Subject: Arc welding arm for shared workplaces

We supply machine builders who make small welding cells. Many of their customers weld short runs, with an operator standing beside the machine. For them we need a six-axis collaborative arc welding arm, complete with its MIG/MAG torch, that a welder can lead by hand to teach a seam. We expect to sell 400 a year.

It must carry 4 kg, torch included, centred up to 100 mm ahead of the tool face, and reach at least 850 mm from its upright axis to the wrist centre. The first three joints must turn at 110°/s or more, the last three at 200°/s. It should return to a point within 0.1 mm. Two people lift the bare arm on to the table, so it may weigh 40 kg at most.

The torch is air-cooled, for 1.2 mm wire and 300 A. Its cable is 38 mm thick and must not drag on the arm; whatever carries it may stand 1.6 m above the table. A sideways push of 25 N at the wire end must make the torch give way and stop the arm. Welding current must never pass through the arm's bearings. No wiring may hang outside the arm as far as the wrist, because of spatter. A hand that leads the torch must not be caught in the wrist.

Our tables have M12 threads on a 360 mm square for the arm and M8 threads on a 260 mm square beside it. The tool face follows ISO 9409-1-50-4-M6. Our controller drives 200 V servo motors; its plugs fit MS3102 sockets 28-21 and 20-29.

The maker is a general machine-building shop. No single tool may cost over 15,000 euros, and two fitters must finish eight arms a week. We aim to buy at about 12,000 euros, without the controller.

# The design

**What the 4 kg does to each joint**

The worst case is the arm stretched out level. I allow about 15 kg of arm beyond the second joint (J2), centred 0.51 m out, and the 4 kg sits 1.1 m out. J2 then holds 9.81 × (15.3 × 0.51 + 4 × 1.1) = 120 N m. The same sum gives about 46 N m at J3. With the wrist bent square and the load also 116 mm off the tool's axis, J4 and J5 each see up to 10 N m, and J6 4.6.

I put six turning joints in series. A parallel linkage would move J3's motor down to the shoulder, but it adds bars that close like scissors beside the operator. The links are 440 mm from J2 to J3 and 460 mm from J3 to the wrist centre, with the forearm 65 mm off J3's axis. With J2 set 45 mm ahead of J1, the reach is 45 + 440 + √(65² + 460²) = 950 mm.

**Four joints from one pattern**

No wiring may hang outside, so J1 to J4 need a hole through the middle. Ordinary geared servos have none. I use strain wave reducers, which have practically no backlash, with frameless motors behind them on hollow shafts. A 19 mm stainless tube runs through each shaft's 21 mm bore, so the harness never touches anything fast.

Each drive is one cartridge with reducer, motor, brake and encoder. The fitters build and run it in on the bench, then screw it into its link. Two motor sizes and three reducer sizes cover four joints, and most of the small parts are common.

| Joint | Needs, N m | Rated / peak, N m | Drive |
|---|---|---|---|
| J1 | acceleration only | 87 / 217 | 400 W, size 25, 120:1 |
| J2 | 120 | 160 / 400 | 400 W, size 32, 160:1 |
| J3 | 46 | 64 / 120 | 200 W, size 20, 160:1 |
| J4 | 10 | 40 / 100 | 200 W, size 20, 100:1 |
| J5 | 10 | 13 / 28 | 50 W, belt 28:36, size 14, 100:1 |
| J6 | 4.6 | 10 / 28 | 50 W, belt, mitre gears, size 14, 100:1 |

J1 carries no weight as torque, but its bearing takes the tilt, about 130 N m at full stretch. Its reducer is therefore the type with an 85 mm crossed roller race, good for 258 N m running. J2's short peaks of 400 N m stay below the 1,500 that it bears at rest, but exceed the 258 while J1 turns, so its maker must allow them or J2's peak must come down. J2's brake holds 1.3 × 160 = 208 N m at the joint, against the 120 that it needs.

The encoder's magnet ring turns 8 mm behind the brake. The shaft is non-magnetic stainless steel and a soft steel cup stands round the magnet, to keep the brake's field from the sensors.

**Keeping wires out of the wrist**

The simple wrist has J6's motor in line behind its reducer. That hangs another 0.52 kg on J5, and the motor's power and encoder wires would have to cross a joint that swings through 280° close to the arc.

I put both wrist motors in the forearm instead, crosswise, with a toothed belt down each side of a fork. J5's belt drives its reducer directly. J6's belt turns a shaft on the J5 axis, and a pair of mitre gears takes the motion round the corner. The tool face ends up 100 mm from the wrist centre, and no wire runs through J5 or J6.

**Links at eight a week**

Shoulder, lower arm, elbow, forearm and wrist housing are hollow and curved. Pressure dies for the larger ones would break the tool limit, and milling them from solid would break the price. Cored sand castings in A356 need only patterns and core boxes. In return, every joint face carries 2.5 mm of stock and is milled. The closed middle of the lower arm, 73 by 80 mm with 7 mm walls, sees about 16 MPa at J2's peak of 400 N m. The cover openings near its ends are weaker, so their stress and fatigue must be worked out before release.

The base is cast iron. It loads no joint, so its weight costs nothing there. The side openings are closed by moulded PC-ABS covers, 2.5 mm thick, on foam gaskets squeezed from 1.5 to 1 mm.

**A torch that yields and stays insulated**

The operator leads the arm by a 63 mm grip on the tool face, with a teach button and a three-position enabling switch. Beyond it a bracket carries the torch 116 mm to one side. The neck bends back by 40°, which brings the contact tip's end within about 12 mm of J6's axis, so turning J6 hardly swings it away.

A shear pin would yield once and then need a fitter. I stand the torch holder on three balls in hardened vees, pressed home by a spring, so that it returns to its place by itself. The spring is fitted 24 mm short of its free length at 6.7 N/mm, which gives 160 N. I estimate that the torch breaks away at 3.4 to 4.6 N m. The contact tip ends 255 mm ahead of the balls, so that is at most 4.6 / 0.255 = 18 N. A switch with two contacts, worked by a ramp on the spring's piston, opens after 0.5 mm of lift.

The bracket's plate is separated from its hub on the grip by a 2 mm phenolic plate, insulating bushes under the screws and ceramic locating pins. In the neck, a copper tube of 75 mm² carries 300 A at 4 A/mm² along its bend, inside a PTFE sleeve and a dead stainless jacket. The flexible braid behind it has 50 mm² and sees 6 A/mm².

**The cable's weight**

Clipped along the arm, the 38 mm cable would use up payload and wind round J4. I hang it from a spring balancer on a mast beside the arm. The mast is plain welded tube on its own foot, and its top is 1.41 m above the table.

**Building and servicing it**

J1's cartridge and the shoulder go into the base from above and are screwed from below. J2 follows, then the lower arm, the elbow with J3 and J4, the forearm and the wrist. The wiring along the arm is three harnesses, laid as the links go on, that part at plugs under the shoulder's and elbow's caps. Belts are tensioned under the fork covers. A spanner on the tip holder's flats holds it while the contact tip is changed.

**Check against the brief**

- Payload 4 kg: met on rated torque at every joint. J5 has the least in hand, 10 of 13 N m, and J2 comes next with 120 of 160.
- Reach: met, 950 mm against 850.
- Speed: met, 110 to 120°/s on J1 to J3 (110 asked) and 200 to 300°/s on J4 to J6 (200 asked). The fastest motor turns at 300 × 100 / 6 = 5,000 rpm.
- Return within 0.1 mm: to be tested. The encoders sit on the motor side, so they don't see the reducers wind up.
- Bare arm under 40 kg: not shown. I estimate about 35 kg, and the parts' masses have to be added up.
- Cable support under 1.6 m: met, 1.41 m. The mast stands 467 mm from J1, within the arm's reach, so the controller must keep the arm off it.
- Cable clear of the arm: to be tested over the whole working range.
- Torch yields at 25 N sideways and stops the arm: 18 N worked out, to be tested. The switch cuts the drives' power 6 mm into the tip's 45 mm of give; the speed from which the arm stops within the other 39 isn't known yet. A push straight back along the wire needs much more. Near a person, the feeder must therefore draw the wire back inside the gas nozzle before each move that the arm makes by itself without an arc, so that no point meets the skin; that takes a feeder that can reverse, and the nozzle, which comes off for teaching, back in its place. The wire must then end between the contact tip and the nozzle's mouth, because the bead on its end doesn't pass the tip. How much room the nozzle leaves there, and how the feeder finds that place, still have to be worked out.
- Complete torch: missed by one piece. The gas nozzle is a wearing part that screws on the tip holder's M15 x 1 thread, and it still has to be chosen and bought; the model doesn't have it. When J2 alone swings the drawn arm down, the contact tip meets the table's top after about 65°, and a nozzle meets it sooner. A stop on J2 short of that would keep the lower arm from lying level, so the nozzle's size and the room that the controller keeps above the table have to be worked out together.
- 1.2 mm wire and 300 A: tip and liner are for that wire; to be tested for heat at the tip.
- No welding current in the bearings: met on the torch's side by the insulated bracket joint. With a loose work clamp, though, current could return through table, base, bearings and earth wires. The buyer must be asked to insulate the work from the table.
- No wiring outside as far as the wrist: met. The thin leads of the grip and the shock sensor start beyond it and go back inside the torch cable's sleeve. The harness twists at J1 to J4 and needs a life test.
- No trapped hand: missed, for a whole hand and for a finger. J5 swings ±140°, and at the ends the wrist comes within about 1.3 mm of the fork's throat. With a person near, the controller must stop J5 at ±115°, where about 30 mm stay open there. That clears a finger (25 mm by ISO 13854) but not a hand (100 mm). The wrist ring passes the ends of the fork's prongs at 19 mm and comes within 10 mm of their edges at ±115°, which clears neither, so ring or prongs must be reshaped and the force at both places must be measured. The controller must also keep J5's squeeze under the 140 N that ISO/TS 15066 allows on hands and fingers, and open the joint again at once, so that nobody stays caught. How it does so still has to be worked out. The wrist closes on the throat about 70 mm from J5's axis, where 140 N make 140 × 0.07 = 9.8 N m. The load alone takes up to 10 N m and the drive gives up to 28, so a plain torque limit isn't enough.
- Table threads, tool face, sockets and 200 V motors: met, with 13.5 mm holes on the 360 mm square, 9 mm holes on the 260 mm one, four M6 on a 50 mm circle, and MS3102 28-21 and 20-29.
- Tool limit and 12,000 euros: not costed. Quotes are needed for the five cover moulds, the castings and the bought parts. Sand castings, common cartridge parts and sensing contact from motor current serve both limits. Six joint torque sensors would feel a person sooner, so contact forces must be measured in the cell.
- Eight arms a week: to be tested. The bench-built cartridges serve it.

Nothing in the model below limits J5's squeeze or draws the wire back yet. I hold the arm's release until both are settled, because either can injure the operator.

design.py (build123d, millimetres) builds the pieces and their assembly, and ends with product, the parts list, where each made piece names the folder of its shop programs. Its other words: bodies: what moves as one, the first standing still; joins: how the copies of a body hold; joints: a tree, each at 0 in the pose drawn; stops: copies that meet at the end of a range; couples: gears, screws, belts and cables; followers: pushed along until they touch; springs: their two ends; cables: drawn only; order: each copy with the way it comes from, and how far; show: about six seconds of the product at work; stands: false if it is held, hung or bolted down; mounted: what a wall, door or bench holds; bends: pressed aside as the other moves; yearly: how many are made in a year; spec: the ratings, loads, sizes and flows of such a product; drives: what moves each axis; tools: tool points with their payload; harnesses: wires and cables with their ends, holds and runs, cut to length; tolerances: datums, sizes and fits that matter, by piece. Part 1 of 4:

FILE: design.py
"""Six-axis collaborative arc welding arm, 4 kg payload, with hand-guiding grip, shock sensor, MIG/MAG torch and cable mast."""
import math
from bisect import bisect
from collections import namedtuple
from functools import cache
from itertools import accumulate

from build123d import *


# ---------------------------------------------------------------- axes and pose
J2_AHEAD, J2_HEIGHT = 45, 300
ARM_LENGTH = 440
ELBOW_OFFSET = 65
FOREARM_LENGTH = 460
FLANGE_REACH = 100
J1_POSE, J2_POSE, J3_POSE, J5_POSE = 5, -48, -32.5, 72.5
J1_SEAM, J2_SEAM, J3_SEAM, J4_SEAM = 147, 78, 86, 125  # where each fixed link ends, along its joint
SEAM = 1  # running gap between two links
PILOT = 2  # depth of spigots
LEAD_IN = 0.5
EDGE_BREAK = 0.5  # on cut edges that a hand meets
FIT = 0.04  # play of spigots and bonded seats, off the shaft
LARGE_FIT = 0.1  # the same, from 90 across
CENTRING = 0.01  # play of the spigots and the hub that centre a wave generator in its reducer
GLUE_GAP = 0.1  # play of seats that are bonded to a bought part's plain face
PRESS = 0.01  # k5 and N7 seats of bearings and dowels
SLIP = 0.02  # play of reamed holes that slide on a bought pin or shaft
DIAMOND_LAND = 0.2  # of its diameter: the second pin of each pair bears on two lands only
DRAFT = 1  # degrees, on mouldings
STOCK = 2.5  # machining allowance on castings
MARK_W, MARK_DEEP = 4, 2  # zero-mark slots across the seams

# ---------------------------------------------------------------- screws
Screw = namedtuple("Screw", "pitch clear head key")
METRIC = {3: Screw(0.5, 3.4, 5.5, 2.5), 4: Screw(0.7, 4.5, 7, 3), 5: Screw(0.8, 5.5, 8.5, 4), 6: Screw(1, 6.6, 10, 5), 10: Screw(1.5, 11, 16, 8)}
BUTTON_HEAD = {3: (5.7, 1.65, 2), 4: (7.6, 2.2, 2.5)}  # ISO 7380: across, high, key
Clinch = namedtuple("Clinch", "hole d high")
CLINCH = {3: Clinch(4.2, 6.3, 1.5)}  # self-clinching nuts


def polar(r, angle):
    return r * math.cos(math.radians(angle)), r * math.sin(math.radians(angle))


def circle_of(pcd, count, start=0):
    return [polar(pcd / 2, start + 360 * k / count) for k in range(count)]


def corners(dx, dy, x=0, y=0):
    return [(x + i * dx / 2, y + j * dy / 2) for i, j in ((1, 1), (-1, 1), (-1, -1), (1, -1))]


# ---------------------------------------------------------------- drives
# Strain wave units with a crossed roller output bearing. Origin on the output face, +Z out of it.
# J1's is of the hat type, whose 85 race bears the arm's tilt: 258 N m running, 1500 at rest. Its inside is drawn like the cup types'
Gear = namedtuple("Gear", "size d pcd screw flange body length out out_pcd out_screw out_count cup grams")
G32 = Gear(32, 138, 125, 6, 16, 113, 57, 80, 62, 6, 12, 80, 3200)
G25 = Gear(25, 110, 100, 4, 38, 110, 46, 85, 77, 4, 16, 62, 2100)
G20 = Gear(20, 90, 82, 4, 12, 72, 38, 54, 45, 5, 8, 50, 980)
G14 = Gear(14, 68, 61, 3, 14, 52, 25, 40, 22, 4, 6, 35, 520)
NOSE, RACE, WAVE_W = 3, 16, 10  # output's stand-out, width of its bearing, width of the wave generator
INPUT_D, INPUT_LENGTH, INPUT_BOSS = 8, 18, 36  # input shaft and pilot of size 14
INPUT_SHOULDER_D, INPUT_SHOULDER = 12, 3  # on that shaft; it places the pulley or the bevel shaft
FLAT, FLAT_W = 0.5, 6  # depth and length of set-screw flats
# Frameless motors. Origin on the reducer's back, +Z toward the encoder.
Motor = namedtuple("Motor", "d bore housing end watts stator_grams rotor_grams")
M76 = Motor(76, 47, 88, 54, 400, 620, 170)
M60 = Motor(60, 40, 72, 42, 200, 240, 60)
MOTOR_FLANGE, SHIELD_T, SHIELD_THREAD = 8, 8, 8
SHAFT_BORE, SHAFT_END, SHAFT_DRIVE, HUB_FLATS, ROTOR_SEAT, SHAFT_COLLAR = 21, 25, 28, 26, 32, 34
FLATS_PLAY = 0.15  # the rounds centre a hub and the flats only drive it; under the wave generator, retaining compound fills the play
SHAFT_FLATS = HUB_FLATS - FLATS_PLAY
B6806, B6808, B6902, B608 = (30, 42, 7), (40, 52, 7), (15, 28, 7), (8, 22, 7)  # bore, outside, width
INPUT_SEAL, OUTPUT_SEAL = (30, 42, 4), (25, 32, 4)
BEARING_AT, BEARING_SHOULDER, STATOR_AT, ROTOR_AT, OUTPUT_SEAL_AT = 7.5, 38, 16, 20, 13
# The front bearing takes the wave generator's thrust both ways: each of its rings lies between a shoulder and a spiral retaining ring.
BEARING_END, BEARING_SHOULDER_T = BEARING_AT + B6806[2], 1
BORE_RING, BORE_RING_GROOVE = (37.5, 43.5, 0.8), 0.9  # light series for a 42 bore: bore, outside, thickness
SHAFT_RING, SHAFT_RING_GROOVE = (28.9, 33.3, 0.65), 0.75  # the same for a 30 shaft
BRAKE_D, BRAKE_BORE, BRAKE_H, EAR_T, EAR_W, POST_PCD, POST_H = 52, 33, 13, 3, 9, 60, 25
# Shaft and magnet carrier are not magnetic, and the magnet turns 8 behind the brake in a soft steel cup:
# the sensors see 75 mT radial and 38 mT tangential of it, and 0.6 mT of the brake's coil. Heights are from the housing's end.
MAGNET, MAGNET_AT, MAGNET_SUNK, MAGNET_SCREW, ANGLE_SENSOR_R = (22, 36, 5), 29, 1.5, 26, 19
CARRIER_D, CARRIER_NECK, CARRIER_FROM, CARRIER_SEAT, CARRIER_STEP = 38, 30, 19, 22, 23
SCREEN_AT, SCREEN_WALL, SCREEN_KEY_HOLE = SHIELD_T + BRAKE_H, 1, 4.5
PRELOAD_BORE, PRELOAD_D, PRELOAD_T, PRELOAD_ROOM = 38, 41.6, 0.4, 1.5  # wave spring behind the rotor's floating bearing
CIRCLIP, CIRCLIP_GROOVE = (23.9, 30, 1.2), 1.3  # DIN 471 for a 25 shaft: bore, outside, thickness
BOARD_D, BOARD_T, YOKE_H, YOKE_T = 51, 1.6, 6, 3
ENCODER_PLUG, ENCODER_PINS = (20, 60), ("+5V", "GND", "VBAT", "SCREEN", "D+", "D-")
ENCODER_FAN = [[net if net[0] != "D" else f"J{k}_{net}" for net in ENCODER_PINS] for k in range(1, 7)]
SIGNAL_PINS = ["FEED_+5V", "GND", *(net for nets in ENCODER_FAN for net in nets[-2:]), "SCREEN"]
NOTCH_R, NOTCH_W = 24.5, 13  # end shield's notch for the stator's socket
BOARD_AT = SHIELD_T + EAR_T + POST_H
POSTS = circle_of(POST_PCD, 3)
SOCKET_R, MOTOR_SOCKET_ANGLE, BRAKE_SOCKET_ANGLE, MOTOR_SOCKET_AT, BRAKE_SOCKET_AT = 30.5, 60, 90, 19, 20
BOND_R, BOND_ANGLE = 33, 30  # earth screw on an end shield
TUBE_D, TUBE_BORE, TUBE_FLANGE, TUBE_SUNK, CABLE_HOLE = 19, 17, 36, 0.4, 32
MOUTH_D, TUBE_IN, TUBE_PLAY = 24, 3.5, 0.8  # nylon mouths at a guide tube's ends; the tail's stops it 0.6 short of the rotor shaft
TONGUE_OFF, TIE_AT = 5.2, 9  # the yoke's tie tongue: distance from the axis, height of the tie
HUB_WALL = 10  # link wall under the output screws
LEDGE, MOUNT_THREAD = 18, 13  # wall that carries a cartridge, and the threads in it


def flange_holes(g, which="all"):
    """Of the twelve holes in the reducers of J2 to J4, four hold the cartridge together and eight hold it in its link."""
    if g is G14:
        return circle_of(g.pcd, 8, 22.5)
    return [p for k, p in enumerate(circle_of(g.pcd, 12)) if which == "all" or (k % 3 == 0) == (which == "own")]


def output_holes(g):
    return circle_of(g.out_pcd, g.out_count, 180 / g.out_count)


def shield_holes(m):
    return circle_of((m.d + m.housing) / 2, 3, 90)


# ---------------------------------------------------------------- plate, base, connector box
PLATE, PLATE_T = 400, 12
PLATE_HOLES, PLATE_HOLE_D = corners(360, 360), 13.5
FOOT, FOOT_T, FOOT_R = 195, 12, 28
FOOT_BOLTS, SPOT_FACE, SPOT_DEEP = corners(150, 150), 20, 2
FOOT_DOWELS, DOWEL_D, DOWEL_LENGTH, DOWEL_IN = [(-45, 85), (45, 85)], 8, 20, 10
COLUMN_FOOT_D, COLUMN_D, COLUMN_WALL = 147, 140, 8
J1_FACE, BASE_LEDGE = 174, 10
J1_SEAT = J1_FACE - G25.length - MOTOR_FLANGE
J1_HOLES = circle_of(G25.pcd, 12, 15)
WINDOW_D, WINDOW_AT = 40, 44  # cable way into the connector box
GROMMET_END, GROMMET_BORE = -66, 10
J1_FLANGE_D, J1_FLANGE_HOLES, J1_FLANGE_THREAD = 130, circle_of(120, 8), 10
SHOULDER_FLOOR, SHOULDER_WAY = J1_FACE + HUB_WALL - J1_SEAM - SEAM, 90
BOX_BACK, BOX_FRONT, BOX_W, BOX_TOP, SHEET = -160, -53.5, 100, 88, 2
TRAY_FRONT, TRAY_LIP, HOOD_PLAY, HOOD_SCALLOP, HOOD_NOTCH = -78, 20, 0.3, 73, 6
BOX_FOAM, BOX_GAP = 3, 2  # the hood's foam lining, and what the tray's edges squeeze it to
HOOD_HALF, TRAY_TOP = BOX_W / 2 + BOX_GAP + SHEET, BOX_TOP - SHEET - BOX_GAP
TRAY_SCREWS, HOOD_SCREWS, HOOD_NUT_D = [(-89, -40), (-89, 40)], [(-148, -30), (-148, 30), (-68, -43), (-68, 43)], 7.1
Socket = namedtuple("Socket", "y z d thread flange holes")
POWER_SOCKET, SIGNAL_SOCKET = Socket(22.5, 54, 41.3, 44.4, 50.8, 39.7), Socket(-28, 58, 28.6, 31.7, 38.1, 29.4)  # MS3102 shells 28 and 20
SOCKET_TAIL, SOCKET_PLAY, EARTH_AT, HOOD_EARTH = 10, 0.5, [(-89, 27), (-89, -27)], (-122, -34)
BATTERY_BOARD, BATTERY_BOARD_AT, BATTERY_BOARD_HOLES, STANDOFF_D, STANDOFF_H = (42, 52), (-119, -22), corners(34, 44), 4.2, 8
BATTERY, BATTERY_AT, BATTERY_LUGS = (50, 29, 17), (-124, 26.5), [(0, -18), (0, 18)]  # three cells of 14.5 x 25 side by side

# ---------------------------------------------------------------- sculpted links
# A row is one section: the ends (x, y) and (x, y) of its chord in the parting plane, its height above and below
# that plane, how full it is (2 is an ellipse), and how far it leans about the chord.
NECK_LEAN = math.degrees(math.atan2(J2_AHEAD, J2_HEIGHT - J1_SEAM - SEAM))
NECK = math.hypot(J2_AHEAD, J2_HEIGHT - J1_SEAM - SEAM)
SHOULDER_ROWS = ((75, -J2_SEAM, -75, -J2_SEAM, 75, 75, 2, 0), (80, -74, -76, -38, 84, 82, 2, 0), (88, -72, -72, 22, 93, 90, 2.1, 0),
                 (100, -72, -52, 81, 100, 96, 2.1, 2), (115, -71, 3, 109, 99, 95, 2.1, 6), (130, -71, 69, 98, 87, 90, 2.05, 11),
                 (145, -70, 123, 76, 75, 79, 2, 15), (NECK, -70, NECK, 70, 70, 70, 2, NECK_LEAN))
ARM_ROWS = ((74, -J2_SEAM - SEAM, -74, -J2_SEAM - SEAM, 74, 74, 2, 0), (73, -97, -65, -100, 68, 68, 2, 0), (83, -115, -41, -134, 61, 61, 2.1, 0),
            (110, -126, 23, -164, 53, 53, 2.2, 0), (152, -131, 118, -190, 44, 44, 2.3, 0), (215, -133, 218, -206, 40, 40, 2.3, 0),
            (287, -132, 312, -208, 39, 39, 2.3, 0), (344, -125, 401, -195, 39, 39, 2.2, 0), (373, -114, 461, -166, 42, 42, 2.1, 0),
            (386, -100, 488, -126, 47, 47, 2, 0), (389, -J3_SEAM - SEAM, 491, -J3_SEAM - SEAM, 51, 51, 2, 0))
NOSE_LEAN = math.degrees(math.atan2(ELBOW_OFFSET, J4_SEAM))
ELBOW_NOSE = math.hypot(ELBOW_OFFSET, J4_SEAM)
ELBOW_ROWS = ((51, -J3_SEAM, -51, -J3_SEAM, 51, 51, 2, 0), (54, -73, -53, -52, 61, 58, 2, 0), (63, -61, -54, 2, 74, 71, 2.1, 0),
              (80, -54, -41, 60, 82, 82, 2.2, 0), (98, -51, 15, 90, 83, 80, 2.2, -5), (114, -50, 74, 79, 76, 69, 2.1, -14),
              (128, -50, 121, 53, 63, 57, 2, -23), (ELBOW_NOSE, -50, ELBOW_NOSE, 50, 50, 50, 2, -NOSE_LEAN))
FOREARM_ROWS = tuple((x, w, x, -w, h, h, n, 0) for x, w, h, n in (
    (J4_SEAM + SEAM, 50, 50, 2), (165, 49, 49, 2), (205, 48, 46, 2.2), (238, 48, 43, 2.6), (262, 53, 42, 3), (285, 66, 42, 3.8),
    (310, 73, 42, 4.6), (345, 74, 42, 5), (400, 74, 42, 5.3), (FOREARM_LENGTH, 74, 42, 5.5)))
SHOULDER_WALL, ARM_WALL, ELBOW_WALL, FOREARM_WALL, COVER_WALL = 8, 7, 6, 5, 2.5
# Bars cast across the lower arm and the forearm, each with a finger to which the harness is tied
ARM_TIE_BARS, FOREARM_TIE_BAR = (Pos(74, -138) * Rot(0, 0, 162), Pos(364, -156) * Rot(0, 0, 10)), Pos(266, -33)
TIE_BAR_D, TIE_FINGER = 8, 18
SHOULDER_FINGER = Pos(76, TIE_FINGER, -24) * Rot(0, 0, 90)  # the shoulder's stands on the web round the J2 motor

OUT_LEFT, OUT_RIGHT, OUT_AHEAD, FLIP = Rot(-90, 0, 0), Rot(90, 0, 0), Rot(0, 90, 0), Rot(180, 0, 0)  # +Z along +Y, -Y, +X, -Z
MAGNET_KEY = Pos(0, 0, MAGNET_SCREW) * Rot(0, -90, 0)  # the magnet carrier's set screw, +Z outward
# Machined faces in their links' own coordinates, +Z out of the metal.
SHOULDER_J1 = Pos(NECK, 0, 0) * Rot(0, 90 - NECK_LEAN, 0)
SHOULDER_J2 = Pos(0, -J2_SEAM, 0) * OUT_RIGHT
ARM_J2 = Pos(0, -J2_SEAM - SEAM, 0) * OUT_LEFT
ARM_BOND, BOND_BOSS, BOND_THREAD = ARM_J2 * Pos(46, 0, -17) * FLIP, 10, 7  # the lower arm's earth screw
ARM_J3 = Pos(ARM_LENGTH, -J3_SEAM - SEAM, 0) * OUT_LEFT
ELBOW_J3 = Pos(0, -J3_SEAM, 0) * OUT_RIGHT
ELBOW_J4 = Pos(ELBOW_NOSE, 0, 0) * Rot(0, 90 + NOSE_LEAN, 0)
FOREARM_J4 = Pos(J4_SEAM + SEAM, 0, 0) * OUT_AHEAD * FLIP
J4_FACE = J4_SEAM - PILOT + MOTOR_FLANGE + G20.length
BELL = (91, 23), (74, J4_FACE - PILOT - J4_SEAM - SEAM)  # the forearm's mouth round the J4 reducer: bore, depth
# Zero marks: radius of the seam, angle, face. Each pair lines up when its joint stands at zero.
LOWER_ARM_MARKS = (74, 90, ARM_J2), (51, 90, ARM_J3)
SHOULDER_MARKS = (COLUMN_D / 2, 0, SHOULDER_J1), (75, 90 + NECK_LEAN, SHOULDER_J2)
ELBOW_MARKS = (51, -NOSE_LEAN, ELBOW_J3), (50, 90, ELBOW_J4)
FOREARM_MARK = 50, -90, FOREARM_J4
PRONG_MARK = Pos(FOREARM_LENGTH, 0, FOREARM_ROWS[-1][4])  # on the near prong's crown
BLANK_SEAT, BLANK_MOUTH = Pos(-62.5, 9.5, 48) * Rot(0, -63, 0), 10  # the shoulder's blanked M5 for a cable clamp
BELLY_SEAM, BELLY_SEAM_R, BELLY_SEAM_W = 238, 52, 1.6  # a cast-in line under the forearm

# Covers: the link's rows, the seat, the screws on it, their size, and the end along X at which the cover is gated.
Cover = namedtuple("Cover", "rows seat screws screw gate", defaults=[-1])
GASKET_T, GASKET_GAP, COVER_RIM, COVER_FLOOR, COVER_SCREW, LUG_DEEP = 1.5, 1, 1, 3, 10, 13
MOUTH_LAND = 1.5
GATE_W, GATE_RELIEF = 4, 0.6  # a cover's edge gate, and how far its gasket stands back from the vestige
FORK_GAP, FORK_SEAT, FORK_LEDGE, THROAT, THROAT_R = 30.5, 52, 38, 352, 11
SHOULDER_CAP = Cover(SHOULDER_ROWS, Pos(0, 70, 0) * Rot(0, 0, 12) * OUT_LEFT, ((-33, 45), (-33, -45), (56, 44), (56, -44)), 4)
ELBOW_CAP = Cover(ELBOW_ROWS, Pos(0, 60, 0) * Rot(0, 0, 8) * OUT_LEFT, ((-16, 36), (-16, -36), (58, 33), (58, -33)), 4)
LOWER_COVER = Cover(ARM_ROWS, Pos(0, -134, 0) * Rot(0, 0, -30) * OUT_RIGHT, ((60, 24), (60, -24), (-44, 36), (-44, -36)), 4)
UPPER_COVER = Cover(ARM_ROWS, Pos(ARM_LENGTH, -146, 0) * Rot(0, 0, 37) * OUT_RIGHT, ((-60, 22), (-60, -22), (52, 0)), 4, gate=1)
FORK_COVER = Cover(FOREARM_ROWS, Pos(0, -FORK_SEAT, 0) * OUT_RIGHT, ((344, 35.5), (344, -35.5), (417, 35.5), (417, -35.5), (497.5, 0)), 3)
FORK_SIDES = FORK_COVER.seat, FLIP * FORK_COVER.seat  # J5's side, J6's side

# ---------------------------------------------------------------- wrist drive
SERVO, SERVO_BODY, SERVO_SPIGOT, SERVO_SHAFT, SERVO_HOLES = 40, 66, 30, 20, circle_of(46, 4, 45)
SERVO_DEEP, SERVO_PLATE_T, SERVO_PLATE_H, SERVO_LUGS = 7, 3, 63, [(0, 26), (0, -26)]
SERVO_PAD, SERVO_THREAD = (26, SERVO_PLATE_H + 1), 8
BOND_LUG, BOND_PAD, BOND_PAD_AT = 28, (34, 14), (307, -25)  # a cast lug on J5's side, milled bare with the servo's pads
FOREARM_BONDS = [(BOND_PAD_AT[0] + x, -27) for x in (-7, 7)]  # its two earth screws
SERVO_SOCKETS = (-8, -8, -SERVO_BODY - 6), (8, -8, -SERVO_BODY - 6)  # power and brake, encoder
BELT_PITCH, BELT_W, BELT_T = 3, 6, 1.3  # HTD 3M
Pulley = namedtuple("Pulley", "teeth d")
P28, P36 = Pulley(28, 26), Pulley(36, 33.6)
DRIVEN = P36, P28  # of J5 and J6; both servos carry 28 teeth
PULLEY_W, PULLEY_RIM, PULLEY_HUB, PULLEY_H, PULLEY_SCREW, PULLEY_AT = 8, 2, 16, 15, 12, INPUT_SHOULDER
GROOVE_W, GROOVE_DEEP, GROOVE_LENGTH, TOOTH_R = 2, 1.25, PULLEY_W - 0.5, 0.3
BELTS = 312, 384
CENTRES = [(length - (P28.teeth + p.teeth) * BELT_PITCH / 2) / 2 for length, p in zip(BELTS, DRIVEN)]
SERVO_X = [FOREARM_LENGTH - c for c in CENTRES]
THROAT_TIP, THROAT_SCREW, THROAT_SCREW_DEEP, THROAT_SPOT = 397, (386, 0), 18, 10
LIP_SEAT, LIP_LUG, LIP_T, LIP_THREAD = Pos(THROAT, 0, -33.5) * OUT_AHEAD, 10, 3, 8  # a sunk screw in the throat cap's lower lip
PRONG_BORE, PRONG_POCKET, J5_SWING = G14.body + FIT, G14.d + 0.6, 140
WRIST_D, WRIST_HALF, WRIST_END, WRIST_RING_D, WRIST_RING_T, RING_RECESS = 74, 29, 61, 71, 8, 3.2
WRIST_ROOM, WRIST_WALL, WRIST_STEP, WRIST_THREAD = 44, 6, 38, 7
BEVEL_MODULE, BEVEL_TEETH, BEVEL_FACE, BEVEL_FRONT, BEVEL_BACK, BEVEL_SCREW = 1.25, 20, 5.5, 9, 23, 19
CROSS_BEARINGS, BEVEL_BEARING, SOCKET_SCREW, TRUNNION_T = (24, 46), 29, 50, 6
GEAR_SHIM = INPUT_D + 0.1, 12, 1  # behind each mitre gear; chosen from the measured stack, it sets the mounting distance
JACK_HOLES = circle_of(G14.pcd, 2)  # M4, to draw the trunnion
SOCKET_D, SOCKET_END, SOCKET_DEEP, CROSS_FLATS = 18, WRIST_END - INPUT_SHOULDER, 16, (BEVEL_SCREW, FORK_SEAT + PULLEY_AT + PULLEY_SCREW)
J6_FACE = WRIST_END + G14.length
WRIST_J5, WRIST_IDLE, WRIST_J6 = Pos(0, -WRIST_HALF, 0) * OUT_RIGHT, Pos(0, WRIST_HALF, 0) * OUT_LEFT, Pos(WRIST_END, 0, 0) * OUT_AHEAD
# ISO 9409-1-50-4-M6 tool flange
ISO_D, ISO_RECESS, ISO_RECESS_DEEP, ISO_HOLES, ISO_DOWEL = 63, 31.5, 6, circle_of(50, 4, 45), (25, 0)
FLANGE_SCREW_SEAT = FLANGE_REACH - ISO_RECESS_DEEP - 4.2  # its own screws' heads lie under the centring recess

# ---------------------------------------------------------------- grip, bracket, torch
GRIP_BASE_D, GRIP_FROM, GRIP_TO, GRIP_D, GRIP_BORE, GRIP_TURN = 67, 110, 160, 63, 52, 210  # along J6, from the wrist centre
GRIP_HOLES, GRIP_END = circle_of(36, 4, 45), 8
Button = namedtuple("Button", "at d bezel")
TEACH, ENABLE, BUTTON_SEAT, BUTTON_BODY = Button(124, 12, 15), Button(142, 16, 18), 30, 12
OUTLET_AT, OUTLET_HOLE, OUTLET_SCREWS, OUTLET_TOP, OUTLET_END, LEAD_R = 131, 11, [(-8, 124), (8, 139)], 41, 146, 36
GRIP_SKIRT, GRIP_SEAT, LEAD_D, CABLE_D = 87, 103.5, 4.5, 38
HUB_D, HUB_SEAT, HUB_END, BRACKET_HOLES = 50, 181, 191, circle_of(36, 4, 45 + GRIP_TURN)
FLUTE_D, FLUTE_AT, FLUTE_END = 6, polar(HUB_D / 2 + 1, 197), 182
LUG_FROM, LUG_Y, LUG_END, LUG_SCREWS = 173, (6, 18), 71, [(182, 43), (182, 58)]
LUG_DOWELS, PIN_D, PIN_IN = [(182, 35), (182, 66)], 4, 6
# A laminate plate, two flanged bushes and ceramic dowels insulate bracket, sensor and torch from the arm: no welding current finds its bearings or earth wires
INSULATOR, INSULATOR_AT, INSULATOR_T, INSULATOR_BORE, INSULATOR_BUSH, INSULATOR_FLANGE = (22, 46), (182, 50), 2, 6.5, 8, 14
CERAMIC_PRESS = 0.02  # m6 in P7: the ceramic dowels stay tight when the hub warms
WASHER_M6 = 6.4, 12, 1.6  # ISO 7089
TORCH_AT, TORCH_OFF, TORCH_TILT = 235, 116, 3
BRACKET_T = 8
LUG_PIN, BLOCK_PIN = BRACKET_T + INSULATOR_T + PIN_IN, BRACKET_T + PIN_IN  # lengths of the bracket's pins
BRACKET_BACK = LUG_Y[1] + INSULATOR_T + BRACKET_T
BRACKET_OUTLINE = [(175, 29), (190, 29), (190, 40), (239, 41), (252, 58), (234, 70), (232, 107), (186, 109), (186, 75), (175, 70)]
BRACKET_SLOT = 220, 49  # tie hole for the lead
BLOCK, BLOCK_H = 40, 47
BLOCK_SCREWS, BLOCK_DOWELS = ([(15.5, z) for z in pair] for pair in ((-35.5, -21.5), (-43, -14)))
BLOCK_THREADS = 9, 10  # for the housing and the bracket
BLOCK_SIDE, BLOCK_FRONT = Pos(0, BLOCK / 2, 0) * OUT_LEFT, Pos(-BLOCK / 2, 0, -BLOCK_H / 2) * Rot(0, -90, 0)
TYPE_PLATE, TYPE_PLATE_SCREWS = (40, 26, 1), [(-14, 0), (14, 0)]
SENSOR_D, SENSOR_H, SENSOR_BORE, SENSOR_HOLES, SEAT_T = 47, 26, 34.6, circle_of(40, 4, 45), 6
# The holder stands on three balls in vees. A knock tips, twists or lifts it, and each pushes the piston back against the spring
BALL_D, BALL_R, BALL_AT, BALL_ANGLES, VEE_END = 5, 13, 24.8, (30, 150, 270), 14.8
BALLS, VEE_DEEP = [polar(BALL_R, a) for a in BALL_ANGLES], BALL_AT + BALL_D / math.sqrt(2) - SENSOR_H
HOLDER_TOP, HOLDER_RIM, HOLDER_FACE, HOLDER_D, HOLDER_END, HOLDER_THREAD = 19, 33, 25.3, 20, 80, 11  # M20 x 1
BUSH, BUSH_FROM = (28, 32, 30), -17  # PTFE-lined; the piston could cock in it only above a friction of 1.1
PISTON_TOP, PISTON_CAM, PISTON_FLOOR, PISTON_HOLE, SENSOR_TRAVEL, SENSOR_PLAY = -20, 1, 16, 19, 5, 0.06
SPRING_FROM, SPRING_POCKET = PISTON_TOP - SENSOR_TRAVEL, 29
SPRING_D, SPRING_WIRE, SPRING_COILS, SPRING_FREE = 24, 2.5, 6, 65  # 160 N as fitted: the torch gives way at 3.4 to 4.6 N m, by the side
# The switch's plunger rides on the piston's ramp. It opens after 0.3 of stroke: 0.5 of lift, 6 of the tip's 45 mm of give
CAM_ANGLE = math.radians(30)
SWITCH_D, SWITCH_AT, SWITCH_NOSE, SWITCH_LENGTH, PLUNGER_D = 8, -20.3, 16.5, 24, 3
SWITCH_SEAT = Pos(0, SWITCH_NOSE, SWITCH_AT) * OUT_LEFT
PLUNGER_AT = (BUSH[0] - SENSOR_PLAY) / 2 - PISTON_CAM + (SWITCH_AT - PISTON_TOP) * math.tan(CAM_ANGLE) + PLUNGER_D / 2 / math.cos(CAM_ANGLE) - SWITCH_NOSE
KEY_R, KEY_AT, KEY_SLOT = 14.5, 21, 6  # a loose pin keeps the lifted balls over their vees
# The torch cable ends in the block; a flexible link leads current, gas and wire on to the neck
SHANK_D, SHANK_END, SHANK_SCREW, CABLE_END = 18, -28, -38, -84
LINK_D, LINK_FROM, LINK_TO, CORE_SOCKET = 14, -22, 44, (9.5, 16)
# The link's pin lies 46 deep in the cable's end: 20 of insulating guide with the gas seal, which bear its side loads, then two contact bands of 220 A each
LINK_PIN_D, LINK_PIN, CONTACTS, CONTACT_W, CONTACT_T, CONTACT_SEAT = 12, -74, (-72, -59), 11, 0.15, 13.6
LINK_SEAL, LINK_SEAL_AT, LINK_GROOVE = (9, 1.5), -34, (9.6, 2.1)  # O-ring: bore, cord; its groove: floor, width
GAS_BORE, LINER_D, LINER_BORE, NIPPLE_D, NIPPLE_T = 6.5, 4, 1.6, 8, 6  # the nipple is M8 x 1
BOOT_FROM, BOOT_END, BOOT_WALL, BOOT_BORE = 28, 58, 2.4, 45.6  # stretched over the seat
CUFF_D, CUFF_FROM, CUFF_TO, CUFF_END, CUFF_SCREW, CUFF_TURN = 30, 53, 88, 95, 64, 225
COLLAR_D, COLLAR_T, DOG_SLOT, DOG_H, DOG_PLAY = 18.6, 6, 4, 3, 0.1  # the dog clocks the neck in the holder and the union nut clamps it
DOG_W = DOG_SLOT - DOG_PLAY
NECK_D, NECK_KNEE, NECK_R, NECK_BEND, NECK_LAST = 15, 119, 70, 40, 39
# The neck is a dead jacket, insulation and a half-hard copper conductor, nested straight with 0.4 of play and then bent as one
NECK_BORE, NECK_FROM, SLEEVE_D, SLEEVE_FROM, CORE_D, CORE_BORE, CORE_FROM = 13.4, 46, 13, 37, 12, 7, 20
RING_D, RING_H, RING_PLAY, TIP_HOLDER, TIP_HOLDER_D, GAS_HOLES_AT, TIP_LENGTH, TIP_THREAD = 17.5, 8, 0.3, 68, 13.5, 56, 36, 8
CORE_END, CORE_THREAD = RING_H + 10, 12  # the core's end beyond the neck's, and the length of its M12 x 1
RELIEF_D, RELIEF_W = 12.2, 2  # at the foot of the tip holder's M12 x 1
NOZZLE_THREAD, SPANNER_FLATS, SPANNER = (20, 30), (39, 53), 12  # on the tip holder: from and to of its M15 x 1 and of its flats, and the size across these

# ---------------------------------------------------------------- mast
MAST_AT, MAST_D, MAST_WALL, MAST_STEP = (-21, 467), 22, 2.2, 1085
MAST_FOOT, MAST_FOOT_T, MAST_HOLES, MAST_HOLE_D = 300, 4, corners(260, 260), 9
GUSSET = [(0, 0), (104, 0), (104, 16), (12, 102), (0, 102)]
BOOM_D, BOOM_WALL, BOOM_IN = 17.2, 2.3, 80
MAST_H, MAST_BEND, BOOM, BOOM_TURN = 1400, 80, 595, -106
HOOK_WIRE, HOOK_R, HOOK_DROP, HOOK_AT = 8, 16, 16, 565
BALANCER_D, BALANCER_W, EYE_R, EYE_WIRE, EYE_AT, CORD_OUT = 110, 46, 12, 6, 74, -64
SNAP_WIRE, SNAP_R, SNAP_TOP_R, SNAP_LENGTH, SNAP_AT = 4, 8, 5, 28, 1123
BAND_W, BAND_WALL, BAND_SLIT, BAND_EAR, BAND_EYE, BAND_EYE_AT, BAND_SCREW, BAND_TILT = 36, 2.5, 1, 2.5, 8, 29, (12, 26), 25
SLEEVE_TIE_D = 4
CORD_PAY_OUT = 800

# ---------------------------------------------------------------- places in the product
BASE = Pos(0, 0, PLATE_T)
TURRET = BASE * Rot(0, 0, J1_POSE)
SHOULDER = TURRET * Pos(J2_AHEAD, 0, J2_HEIGHT) * Rot(0, 90 + NECK_LEAN, 0)
ARM = TURRET * Pos(J2_AHEAD, 0, J2_HEIGHT) * Rot(0, J2_POSE - 90, 0)
ELBOW = ARM * Pos(ARM_LENGTH, 0, 0) * Rot(0, 90 - J3_POSE - NOSE_LEAN, 0)
FOREARM = ELBOW * Rot(0, NOSE_LEAN, 0) * Pos(0, 0, ELBOW_OFFSET)
WRIST = FOREARM * Pos(FOREARM_LENGTH, 0, 0) * Rot(0, J5_POSE, 0)
TOOL = WRIST * OUT_AHEAD
BEVEL = TOOL * Rot(0, 0, 180 / BEVEL_TEETH)
GRIP = TOOL * Rot(0, 0, GRIP_TURN)
TORCH_ON_WRIST = Pos(TORCH_AT, 0, TORCH_OFF) * Rot(0, 90 + TORCH_TILT, 0)
TORCH = WRIST * TORCH_ON_WRIST
NECK_TIP = Pos(NECK_R, 0, NECK_KNEE) * Rot(0, NECK_BEND, 0) * Pos(-NECK_R, 0, NECK_LAST)
NECK_END = TORCH * NECK_TIP
MAST = Pos(*MAST_AT, MAST_FOOT_T)
HOOK = MAST * Rot(0, 0, BOOM_TURN) * Pos(HOOK_AT - HOOK_R, 0, MAST_H - BOOM_D / 2)
BALANCER = HOOK * Pos(HOOK_R, 0, (HOOK_WIRE + EYE_WIRE) / 2 - HOOK_DROP - HOOK_R - EYE_R - EYE_AT)
SNAP = Pos(0, 0, SNAP_AT - BALANCER.position.Z) * BALANCER
BAND = (SNAP * Pos(0, 0, -math.sqrt((SNAP_R - SNAP_WIRE / 2) ** 2 - (BAND_SLIT / 2 + BAND_EAR) ** 2) - BAND_EYE / 2)
        * Rot(BAND_TILT, 0, 0) * Pos(0, 0, -BAND_EYE_AT) * OUT_RIGHT)
# A cartridge's output face, clocked to the link that carries it and to the link that it turns.
Cartridge = namedtuple("Cartridge", "gear motor fixed turned")
CARTRIDGES = (Cartridge(G25, M76, BASE * Pos(0, 0, J1_FACE) * Rot(0, 0, 240), TURRET * Pos(0, 0, J1_FACE) * Rot(0, 0, 90)),
              Cartridge(G32, M76, SHOULDER * SHOULDER_J2 * Pos(0, 0, NOSE) * Rot(0, 0, 90), ARM * ARM_J2 * Pos(0, 0, -PILOT) * FLIP),
              Cartridge(G20, M60, ELBOW * ELBOW_J3 * Pos(0, 0, NOSE) * Rot(0, 0, 90), ARM * ARM_J3 * Pos(0, 0, -PILOT) * Rot(0, 180, 0)),
              Cartridge(G20, M60, ELBOW * ELBOW_J4 * Pos(0, 0, J4_FACE - J4_SEAM) * Rot(0, 0, 180), FOREARM * Pos(J4_FACE, 0, 0) * OUT_AHEAD))
MOTORS = [c.fixed * Pos(0, 0, -c.gear.length) * FLIP for c in CARTRIDGES]
TAILS = [place * Pos(0, 0, c.motor.end) for place, c in zip(MOTORS, CARTRIDGES)]
BONDS = [*(tail * Rot(0, 0, BOND_ANGLE) * Pos(BOND_R, 0, SHIELD_T) for tail in TAILS[:3]), ARM * ARM_BOND * Rot(0, 0, 90),
         *(FOREARM * FORK_SIDES[0] * Pos(*p, -SERVO_DEEP) * Rot(0, 0, 110) for p in FOREARM_BONDS)]  # earth screws, +X the way the wire leaves
SERVOS = [FOREARM * side * Pos(x, 0, -SERVO_DEEP) for side, x in zip(FORK_SIDES, SERVO_X)]
SERVO_CASES = SERVOS[0], SERVOS[1] * Rot(0, 0, 90)
PRONGS = [FOREARM * side * Pos(FOREARM_LENGTH, 0, -FORK_SEAT) for side in FORK_SIDES]
# The torch cable's sleeve is tied with cords: the body that each goes with, and its place (+Z toward the feeder).
SLEEVE_TIES = [("tool", TORCH * Location(Plane((18, -8, CABLE_END - 110), z_dir=(0.25, -0.05, -1)))),
               *((body, Location(Plane(point, z_dir=onward))) for body, point, onward in (
                   ("hanger", (-249, 12, 983), (-0.05, 0.55, -0.83)), ("hanger", (-229, 133, 859), (0.3, 0.75, -0.6)),
                   ("base", (-150, 283, 716), (0.3, 0.5, -0.8)), ("base", (-132, 324, 524), (0, 0, -1))))]
BOX_PANEL = Location(Plane((BOX_BACK, 0, 0), x_dir=(0, -1, 0), z_dir=(-1, 0, 0)))
EARTH_STUDS = [*(BASE * Pos(*p, FOOT_T) for p in EARTH_AT), BASE * Pos(*HOOD_EARTH, BOX_TOP) * FLIP]


# ================================================================ features
UP = (Align.CENTER, Align.CENTER, Align.MIN)
CUT = Mode.SUBTRACT
ORIGIN = [(0, 0)]


def disc(d, z0, z1, at=ORIGIN, on=Pos(), mode=Mode.ADD):
    """Round bosses or holes from z0 to z1, at points of a face."""
    with Locations([on * Pos(*p, min(z0, z1)) for p in at]):
        Cylinder(d / 2, abs(z1 - z0), align=UP, mode=mode)


def hole(d, z0, z1, at=ORIGIN, on=Pos()):
    disc(d, z0, z1, at, on, CUT)


def slab(w, h, z0, z1, at=ORIGIN, on=Pos(), mode=Mode.ADD):
    with Locations([on * Pos(*p, min(z0, z1)) for p in at]):
        Box(w, h, abs(z1 - z0), align=UP, mode=mode)


def tapped(d, deep, at, on=Pos()):
    """Blind threads down from a face, with the core drill two and a half pitches deeper."""
    hole(d, -deep, 0.5, at, on)
    hole(d - METRIC[d].pitch, -deep - 2.5 * METRIC[d].pitch, -deep, at, on)


def seat(d, deep, on=Pos()):
    """A bored seat down from a face, with its lead-in."""
    outline = [(d, -deep), (d, -LEAD_IN), (d + 4 * LEAD_IN, LEAD_IN)]
    revolve(on * profile(outline, edge=0), Axis.Z.located(on), mode=CUT)


def zero_mark(r, angle, on):
    slab(10, MARK_W, -MARK_DEEP, 1, [(r + 4, 0)], on * Rot(0, 0, angle), CUT)
    hole(MARK_W, -MARK_DEEP, 1, [(r - 1, 0)], on * Rot(0, 0, angle))


def steps(z, *lands):
    """Corners (diameter, z) of a stepped outline that starts at z; each land is (diameter, z of its end)."""
    starts = [z, *(end for _, end in lands)]
    return [p for start, (d, end) in zip(starts, lands) for p in ((d, start), (d, end))]


def profile(outside, inside=None, edge=0.4):
    """Half section of a round piece in the XZ plane, from corners (diameter, z); square outer corners are chamfered."""
    inside = inside or [(0, outside[0][1]), (0, outside[-1][1])]
    ring = [Vector(d / 2, 0, z) for d, z in [*outside, *inside[::-1]]]
    points = []
    for before, p, after in zip(ring[-1:] + ring, ring, ring[1:] + ring[:1]):
        a, b = p - before, after - p
        c = min(edge, 0.4 * a.length, 0.4 * b.length)
        square = a.normalized().cross(b.normalized()).Y < -0.99
        points += [p - a.normalized() * c, p + b.normalized() * c] if square and c > 0.1 and p.X > 0 else [p]
    return Face(Wire.make_polygon(points))


def ring_of(row):
    """Twenty-four evenly spaced points round a row, from the chord's first end over the top, and the row's upward way."""
    ax, ay, bx, by, above, below, n, lean = row
    middle, half = Vector(ax + bx, ay + by) / 2, Vector(ax - bx, ay - by) / 2
    way, wide = Vector(0, 0, 1).rotate(Axis((0, 0, 0), half), lean), half.length
    fine = [complex(round(math.cos(t), 12) ** (2 / n), math.sin(t) ** (2 / n)) for t in (k * math.pi / 400 for k in range(201))]
    points = []
    for across, high, order in ((1, above, 1), (-1, above, -1), (-1, -below, 1), (1, -below, -1)):
        path = fine[::order]
        run = [0, *accumulate(math.hypot((b - a).real * wide, (b - a).imag * high) for a, b in zip(path, path[1:]))]
        for s in (run[-1] * k / 6 for k in range(6)):
            i = bisect(run, s) - 1
            p = path[i] + (path[i + 1] - path[i]) * (s - run[i]) / (run[i + 1] - run[i])
            points.append(middle + half * (across * p.real) + way * (high * p.imag))
    return points, way


def arch(points, rise, fall):
    """Half a section through thirteen points, as two splines that meet at the crown."""
    crown, edges = (points[12] - points[0]).normalized(), []
    for quarter, ways in ((points[:7], (rise, crown)), (points[6:], (crown, fall))):
        step = sum((b - a).length for a, b in zip(quarter, quarter[1:])) / 6
        edges.append(Edge.make_spline(quarter, [w * step for w in ways], parameters=list(range(7)), scale=False))
    return edges


def even(rows):
    """Rows at even steps on fair curves through the given ones: a loft through few or uneven sections bulges."""
    gaps = [(math.dist(a[:2], b[:2]) + math.dist(a[2:4], b[2:4])) / 2 for a, b in zip(rows, rows[1:])]
    run, count, columns = [0, *accumulate(gaps)], max(20, round(sum(gaps) / 15)), []
    for values in zip(*rows):
        rates = [(b - a) / h for a, b, h in zip(values, values[1:], gaps)]
        slopes = [*rates, rates[-1]]
        for _ in range(30):
            slopes = [(3 * rates[0] - slopes[1]) / 2,
                      *((h * (3 * p - m) + g * (3 * q - n)) / (2 * (g + h)) for g, h, p, q, m, n in zip(gaps, gaps[1:], rates, rates[1:], slopes, slopes[2:])),
                      (3 * rates[-1] - slopes[-2]) / 2]
        spots = [(k := bisect(run, s := run[-1] * i / count) - 1, (s - run[k]) / gaps[k]) for i in range(count)]
        columns.append([values[k] + gaps[k] * t * (rates[k] * t * (3 - 2 * t) + (1 - t) * (slopes[k] * (1 - t) - slopes[k + 1] * t)) for k, t in spots] + [values[-1]])
    return list(zip(*columns))


def arches(rows, wall):
    """Upper and lower half sections of a link's skin or, with a wall, of the room inside it."""
    rings, ways = zip(*map(ring_of, even(rows)))
    upper, lower = [], []
    for k, (ring, way) in enumerate(zip(rings, ways)):
        before, after = rings[max(k - 1, 0)], rings[min(k + 1, len(rings) - 1)]
        normals = [(ring[(i + 1) % 24] - ring[i - 1]).cross(after[i] - before[i]).normalized() for i in range(24)]
        points = [p - n * math.copysign(wall, normals[6].Z) for p, n in zip(ring, normals)]
        chord = (ring[12] - ring[0]).normalized()
        flat, skew = Plane(ring[0], z_dir=chord.cross(way)), Vector()
        if k in (0, len(rings) - 1):
            points = [p.project_to_plane(flat) for p in points]
        else:  # a leaning section's outer flank is skewed to keep the widest line on the parting
            flow = after[12] - before[12]
            skew = chord * (-flow.cross(way).Z / flow.cross(chord).Z)
            points = [p + skew * (p.Z / way.Z * min(math.cos(i * math.pi / 12), 0) ** 2) for i, p in enumerate(points)]
        a, b = (p - way * (p.Z / way.Z) for p in (points[0], points[12]))
        upper.append(arch([a, *points[1:12], b], way, -way - skew))
        lower.append(arch([a, *points[:12:-1], b], -way, way + skew))
    return upper, lower


@cache
def hull(rows, wall=0):
    """A link's skin, lofted through its rows, or the room inside it. The forearm ends in a barrel about J5."""
    upper, lower = arches(rows, wall)
    body = Solid.make_loft([Wire(a + b) for a, b in zip(upper, lower)])
    if rows is FOREARM_ROWS:
        barrel = [Face.revolve(edge, 180, Axis((FOREARM_LENGTH, 0, 0), (0, 1, 0))) for edge in upper[-1]]
        body = Solid(Shell(Face.sew_faces([*body.faces().sort_by(Axis.X)[:-1], *barrel])[0]))
    return body


def cover_mouth(on):
    """Ends a core under a cover's seat with a straight land, so that the casting has no feather edge."""
    land = Plane(on).offset(-MOUTH_LAND)
    mouth = split(bisect_by=land, keep=Keep.BOTTOM).faces().filter_by(land).sort_by(Axis(land.origin, land.z_dir))[-1]
    extrude(mouth, MOUTH_LAND + STOCK)


def cover_lugs(cover, on=None):
    """Takes the lugs for a cover's screws out of a core; each runs out to the nearest wall."""
    with BuildSketch(Plane(on or cover.seat).offset(-LUG_DEEP), mode=Mode.PRIVATE) as lugs:
        for x, y in cover.screws:
            with Locations(Pos(x, y) * Rot(0, 0, math.copysign(90, y) if y else 0) * Pos(25, 0)):
                SlotCenterToCenter(50, 3 * cover.screw - 1)
    extrude(lugs.sketch, LUG_DEEP + 2 * STOCK, mode=CUT)


def tie_bar(on):
    hole(TIE_BAR_D, -80, 80, on=on)
    hole(TIE_BAR_D - 1, 0, TIE_FINGER, on=on * OUT_AHEAD)


def cover_place(cover):
    return cover.seat * Pos(0, 0, GASKET_GAP)


def cover_seat(cover, on=None):
    on = on or cover.seat
    split(bisect_by=Plane(on), keep=Keep.BOTTOM)
    tapped(cover.screw, COVER_SCREW - 2, cover.screws, on)


def cartridge_depth(g):
    return g.length - NOSE + MOTOR_FLANGE


def cartridge_web(g, m, on):
    """Shapes a core round a cartridge: a lip at the seam, and the web that carries the flange."""
    deep = cartridge_depth(g)
    slab(400, 400, -8, 1, on=on, mode=CUT)
    slab(400, 400, -deep - LEDGE, -deep + 4, on=on, mode=CUT)
    disc(g.d - 2 * STOCK, STOCK - deep, STOCK, on=on)
    disc(m.housing + 1 - 2 * STOCK, -deep - LEDGE - 1, 0, on=on)


def cartridge_seat(g, m, on, deep):
    seat(g.d + FIT, deep, on)
    hole(m.housing + 1, -deep - LEDGE - 1, -deep, on=on)
    tapped(g.screw, MOUNT_THREAD, flange_holes(g, "mount"), on * Pos(0, 0, -deep))


def hub_face(g):
    """Diameter of the spot face under the output screws."""
    return g.out_pcd + METRIC[g.out_screw].head + 1.5


def output_seat(g, on):
    """Where a link is screwed to a reducer's output: pilot, cable hole, screw holes and their spot face."""
    back = -PILOT - HUB_WALL
    seat(g.out + FIT, PILOT, on)
    hole(hub_face(g), back - STOCK - 1, back, on=on)
    hole(CABLE_HOLE, back, 0, on=on)
    hole(METRIC[g.out_screw].clear, back, 0, output_holes(g), on)

# ================================================================ base and links
def make_mounting_plate():
    with BuildPart() as plate:
        with BuildSketch():
            RectangleRounded(PLATE, PLATE, 5)
        extrude(amount=PLATE_T)
        chamfer(plate.edges().group_by(Axis.Z)[-1], EDGE_BREAK)
        for p in PLATE_HOLES:
            seat(PLATE_HOLE_D, PLATE_T, Pos(*p, PLATE_T))
        hole(10, 0, PLATE_T, FOOT_BOLTS)
        hole(DOWEL_D - PRESS, 0, PLATE_T, FOOT_DOWELS)
    return plate.part


def base_skin(stock=0):
    with BuildPart() as skin:
        with BuildSketch(Plane.XY.offset(-stock)):
            RectangleRounded(FOOT, FOOT, FOOT_R)
        extrude(amount=FOOT_T + stock, taper=2)
        chamfer(skin.edges().group_by(Axis.Z)[-1], EDGE_BREAK)
        revolve(profile([(COLUMN_FOOT_D, FOOT_T), (COLUMN_D, J1_SEAM + stock)], edge=0))
        fillet([e for e in skin.edges().filter_by(GeomType.CIRCLE) if abs(2 * e.radius - COLUMN_FOOT_D) < 0.01], 4)
    return skin.part


def base_core():
    with BuildPart() as core:
        under = J1_SEAT - BASE_LEDGE - STOCK
        throat = steps(under, (M76.housing + 1 - 2 * STOCK, J1_SEAT + STOCK), (G25.d - 2 * STOCK, J1_SEAM + STOCK))
        revolve(profile([(COLUMN_FOOT_D - 2 * COLUMN_WALL, -STOCK), (COLUMN_D - 2 * COLUMN_WALL, under), *throat], edge=0))
        fillet(core.edges().filter_by(GeomType.CIRCLE).group_by(Axis.Z)[1].sort_by(SortBy.RADIUS)[-1], 4)
    return core.part


def make_base():
    with BuildPart() as base:
        add(base_skin())
        rims = base.edges().group_by(Axis.Z)
        chamfer(rims[0] + rims[-1], EDGE_BREAK)
        add(base_core(), mode=CUT)
        top = Pos(0, 0, J1_SEAM)
        seat(G25.d + FIT, J1_SEAM - J1_SEAT, top)
        hole(M76.housing + 1, 0, J1_SEAT)
        hole(G25.d, 0, J1_SEAT - BASE_LEDGE)
        hole(METRIC[G25.screw].clear, J1_SEAT - BASE_LEDGE, J1_SEAT, J1_HOLES)
        hole(METRIC[10].clear, 0, FOOT_T, FOOT_BOLTS)
        hole(SPOT_FACE, FOOT_T - SPOT_DEEP, FOOT_T, FOOT_BOLTS)
        hole(DOWEL_D + SLIP, 0, FOOT_T, FOOT_DOWELS)
        hole(4, 0, FOOT_T, TRAY_SCREWS)
        hole(WINDOW_D, -FOOT / 2, 0, on=Pos(0, 0, WINDOW_AT) * OUT_AHEAD)
        zero_mark(COLUMN_D / 2, 180, top)
    return base.part


def folded(corner_points, width, plane):
    """Sheet folded at these corners of its middle line, with an inside radius of one thickness."""
    with BuildSketch(plane, mode=Mode.PRIVATE) as section:
        with BuildLine():
            FilletPolyline(corner_points, radius=1.5 * SHEET)
        trace(line_width=SHEET)
    extrude(section.sketch, width, dir=plane.z_dir)


def socket_holes(s):
    return corners(s.holes, s.holes, -s.y, s.z)


def make_connector_tray():
    low, high, back, front = FOOT_T + SHEET / 2, TRAY_TOP - SHEET / 2, BOX_BACK + SHEET / 2, TRAY_FRONT - SHEET / 2
    with BuildPart() as tray:
        folded([(TRAY_FRONT + TRAY_LIP, high), (front, high), (front, low), (back, low), (back, high), (BOX_BACK + TRAY_LIP, high)], BOX_W, Plane.XZ.offset(-BOX_W / 2))
        hole(2 * HOOD_SCALLOP, high - SHEET, BOX_TOP)
        hole(WINDOW_D, TRAY_FRONT - SHEET, TRAY_FRONT, on=Pos(0, 0, WINDOW_AT) * OUT_AHEAD)
        hole(METRIC[4].clear, 0, low + SHEET, TRAY_SCREWS)
        hole(STANDOFF_D, 0, low + SHEET, BATTERY_BOARD_HOLES, Pos(BATTERY_BOARD_AT))
        hole(CLINCH[3].hole, 0, low + SHEET, BATTERY_LUGS, Pos(BATTERY_AT))
        hole(4, 0, low + SHEET, EARTH_AT)
        hole(HOOD_NUT_D, high - SHEET, BOX_TOP, HOOD_SCREWS)
        for s in (POWER_SOCKET, SIGNAL_SOCKET):
            hole(s.d + SOCKET_PLAY, -SHEET, 0, [(-s.y, s.z)], BOX_PANEL)
            hole(CLINCH[3].hole, -SHEET, 0, socket_holes(s), BOX_PANEL)
    return tray.part


def make_connector_hood():
    side, high, low = HOOD_HALF - SHEET / 2, BOX_TOP - SHEET / 2, FOOT_T + HOOD_PLAY
    with BuildPart() as hood:
        folded([(-side, low), (-side, high), (side, high), (side, low)], BOX_FRONT - BOX_BACK, Plane.YZ.offset(BOX_BACK))
        hole(2 * HOOD_SCALLOP, high - SHEET, BOX_TOP)
        hole(METRIC[4].clear, high - SHEET, BOX_TOP, HOOD_SCREWS)
        hole(4, high - SHEET, BOX_TOP, [HOOD_EARTH])
        chamfer(hood.edges().filter_by(Axis.Y).group_by(Axis.Z)[0].group_by(Axis.X)[-1], HOOD_NOTCH)
    return hood.part


def make_hood_gasket():
    with BuildPart() as gasket:
        slab(TRAY_FRONT + TRAY_LIP - BOX_BACK, BOX_W - 2 * (BOX_FOAM - BOX_GAP), 0, BOX_FOAM, [((TRAY_FRONT + TRAY_LIP + BOX_BACK) / 2, 0)])
        hole(2 * HOOD_SCALLOP - 2, 0, BOX_FOAM)
        hole(HOOD_NUT_D + 0.2, 0, BOX_FOAM, HOOD_SCREWS)
        hole(26, 0, BOX_FOAM, [(HOOD_EARTH[0] + 5, HOOD_EARTH[1] + 3)])
    return gasket.part


def make_side_gasket():
    with BuildPart() as gasket:
        Box(TRAY_FRONT + 2 - BOX_BACK, TRAY_TOP - FOOT_T, BOX_FOAM, align=Align.MIN)
    return gasket.part


@cache
def shoulder_core():
    with BuildPart() as core:
        add(hull(SHOULDER_ROWS, SHOULDER_WALL))
        cover_mouth(SHOULDER_CAP.seat)
        cartridge_web(G32, M76, SHOULDER_J2)
        slab(400, 400, -SHOULDER_FLOOR - 16, 1, on=SHOULDER_J1, mode=CUT)
        disc(J1_FLANGE_D - 2 * STOCK, STOCK - SHOULDER_FLOOR, STOCK, on=SHOULDER_J1)
        disc(SHOULDER_WAY, -SHOULDER_FLOOR - 42, 0, on=SHOULDER_J1)
        hole(TIE_BAR_D, -TIE_FINGER, TIE_FINGER, on=SHOULDER_FINGER * OUT_AHEAD)
        cover_lugs(SHOULDER_CAP)
    return core.part


@cache
def make_shoulder():
    with BuildPart() as shoulder:
        add(hull(SHOULDER_ROWS))
        add(shoulder_core(), mode=CUT)
        cover_seat(SHOULDER_CAP)
        cartridge_seat(G32, M76, SHOULDER_J2, cartridge_depth(G32))
        seat(J1_FLANGE_D, SHOULDER_FLOOR, SHOULDER_J1)
        tapped(5, J1_FLANGE_THREAD, J1_FLANGE_HOLES, SHOULDER_J1 * Pos(0, 0, -SHOULDER_FLOOR))
        revolve(BLANK_SEAT * profile([(5, -SHOULDER_WALL - 2), (5, 2.5 - BLANK_MOUTH / 2), (BLANK_MOUTH + 2, 1)], edge=0), Axis.Z.located(BLANK_SEAT), mode=CUT)
        for mark in SHOULDER_MARKS:
            zero_mark(*mark)
    return shoulder.part


@cache
def lower_arm_core():
    with BuildPart() as core:
        add(hull(ARM_ROWS, ARM_WALL))
        cover_mouth(LOWER_COVER.seat)
        cover_mouth(UPPER_COVER.seat)
        for face in (ARM_J2, ARM_J3):
            slab(200, 200, -PILOT - HUB_WALL - STOCK, 1, on=face, mode=CUT)
            disc(CABLE_HOLE - 2 * STOCK, -20, STOCK, on=face)
        hole(BOND_BOSS, -STOCK - 1, STOCK, on=ARM_BOND)
        for bar in ARM_TIE_BARS:
            tie_bar(bar)
        cover_lugs(LOWER_COVER)
        cover_lugs(UPPER_COVER)
    return core.part


@cache
def make_lower_arm():
    with BuildPart() as arm:
        add(hull(ARM_ROWS))
        add(lower_arm_core(), mode=CUT)
        cover_seat(LOWER_COVER)
        cover_seat(UPPER_COVER)
        output_seat(G32, ARM_J2)
        output_seat(G20, ARM_J3)
        hole(BOND_BOSS + 4, 0, STOCK + 1, on=ARM_BOND)
        tapped(3, BOND_THREAD, ORIGIN, ARM_BOND)
        for mark in LOWER_ARM_MARKS:
            zero_mark(*mark)
    return arm.part


@cache
def elbow_core():
    with BuildPart() as core:
        add(hull(ELBOW_ROWS, ELBOW_WALL))
        cover_mouth(ELBOW_CAP.seat)
        cartridge_web(G20, M60, ELBOW_J3)
        slab(300, 300, -PILOT - LEDGE, 1, on=ELBOW_J4, mode=CUT)
        disc(M60.housing + 1 - 2 * STOCK, -PILOT - LEDGE - 1, STOCK, on=ELBOW_J4)
        disc(M60.housing + 5, -76, -PILOT - LEDGE, on=ELBOW_J4)
        disc(16, -86, -70, [(-x, y) for x, y in POSTS[1:]], ELBOW_J4)  # room for the screws of J4's tie yoke
        cover_lugs(ELBOW_CAP)
    return core.part


@cache
def make_elbow():
    with BuildPart() as elbow:
        add(hull(ELBOW_ROWS))
        add(elbow_core(), mode=CUT)
        cover_seat(ELBOW_CAP)
        cartridge_seat(G20, M60, ELBOW_J3, cartridge_depth(G20))
        cartridge_seat(G20, M60, ELBOW_J4, PILOT)
        for mark in ELBOW_MARKS:
            zero_mark(*mark)
    return elbow.part


def scallops(wall, mode):
    """Room in the prongs' edges for the wrist's nose at both ends of its swing."""
    d = WRIST_RING_D + 4 + 2 * wall
    for on in (Pos(FOREARM_LENGTH, 0, 0) * Rot(0, 90 + side * J5_SWING, 0) for side in (1, -1)):
        revolve(on * profile([(d - 20, 27), (d, 43), (d, 120)], edge=0), Axis.Z.located(on), mode=mode)


def fork_gap(stock, mode):
    """The room between the prongs; its round corners carry J4's torque into them."""
    with BuildSketch(mode=Mode.PRIVATE) as gap:
        with Locations((THROAT + 85, 0)):
            RectangleRounded(170 - 2 * stock, 2 * (FORK_GAP - stock), THROAT_R - stock)
    extrude(gap.sketch, 55, both=True, mode=mode)


@cache
def forearm_core():
    inner = FORK_GAP - FORK_SEAT - STOCK
    with BuildPart() as core:
        add(hull(FOREARM_ROWS, FOREARM_WALL))
        for side in FORK_SIDES:
            cover_mouth(side)
        slab(200, 200, -BELL[1][1] - PILOT - HUB_WALL - STOCK, 1, on=FOREARM_J4, mode=CUT)
        for d, deep in (*BELL, (CABLE_HOLE, 62)):
            disc(d - 2 * STOCK, STOCK - deep, STOCK, on=FOREARM_J4)
        tie_bar(FOREARM_TIE_BAR)
        scallops(FOREARM_WALL - 1, CUT)
        for side, x in zip(FORK_SIDES, SERVO_X):
            with BuildSketch(Plane(side).offset(inner - 1)):  # the prong's inner wall, open round the J5 motor
                with Locations((THROAT + 100, 0)):
                    Rectangle(200, 100)
                with Locations((SERVO_X[0], 0)):
                    RectangleRounded(SERVO + 6, SERVO + 4, 3, mode=CUT)
            extrude(amount=FOREARM_WALL + STOCK + 1.5, mode=CUT)
            slab(100, 100, inner, 30, [(FOREARM_LENGTH + 11, 0)], side, CUT)
            slab(20, 30, inner + STOCK + 3, STOCK - SERVO_DEEP, [(x, y * (SERVO / 2 + 16.5)) for y in (1, -1)], side, CUT)
            cover_lugs(FORK_COVER, side)
            disc(G14.body - 2 * STOCK, inner - 2, STOCK, [(FOREARM_LENGTH, 0)], side)
            disc(G14.d - 2 * STOCK, FORK_LEDGE - FORK_SEAT + STOCK, 2 * STOCK, [(FOREARM_LENGTH, 0)], side)
        slab(BOND_LUG, 30, inner + STOCK + 3, STOCK - SERVO_DEEP, [(BOND_PAD_AT[0], -SERVO / 2 - 17.5)], FORK_SIDES[0], CUT)
        slab(LIP_LUG + 4, LIP_LUG, -LIP_THREAD - 3, 2 * STOCK, [(2, 0)], LIP_SEAT, CUT)
        fork_gap(STOCK, Mode.ADD)
        scallops(0, Mode.ADD)
        slab(500, 200, -55, 55, [(THROAT, 0)], mode=Mode.INTERSECT)
    return core.part
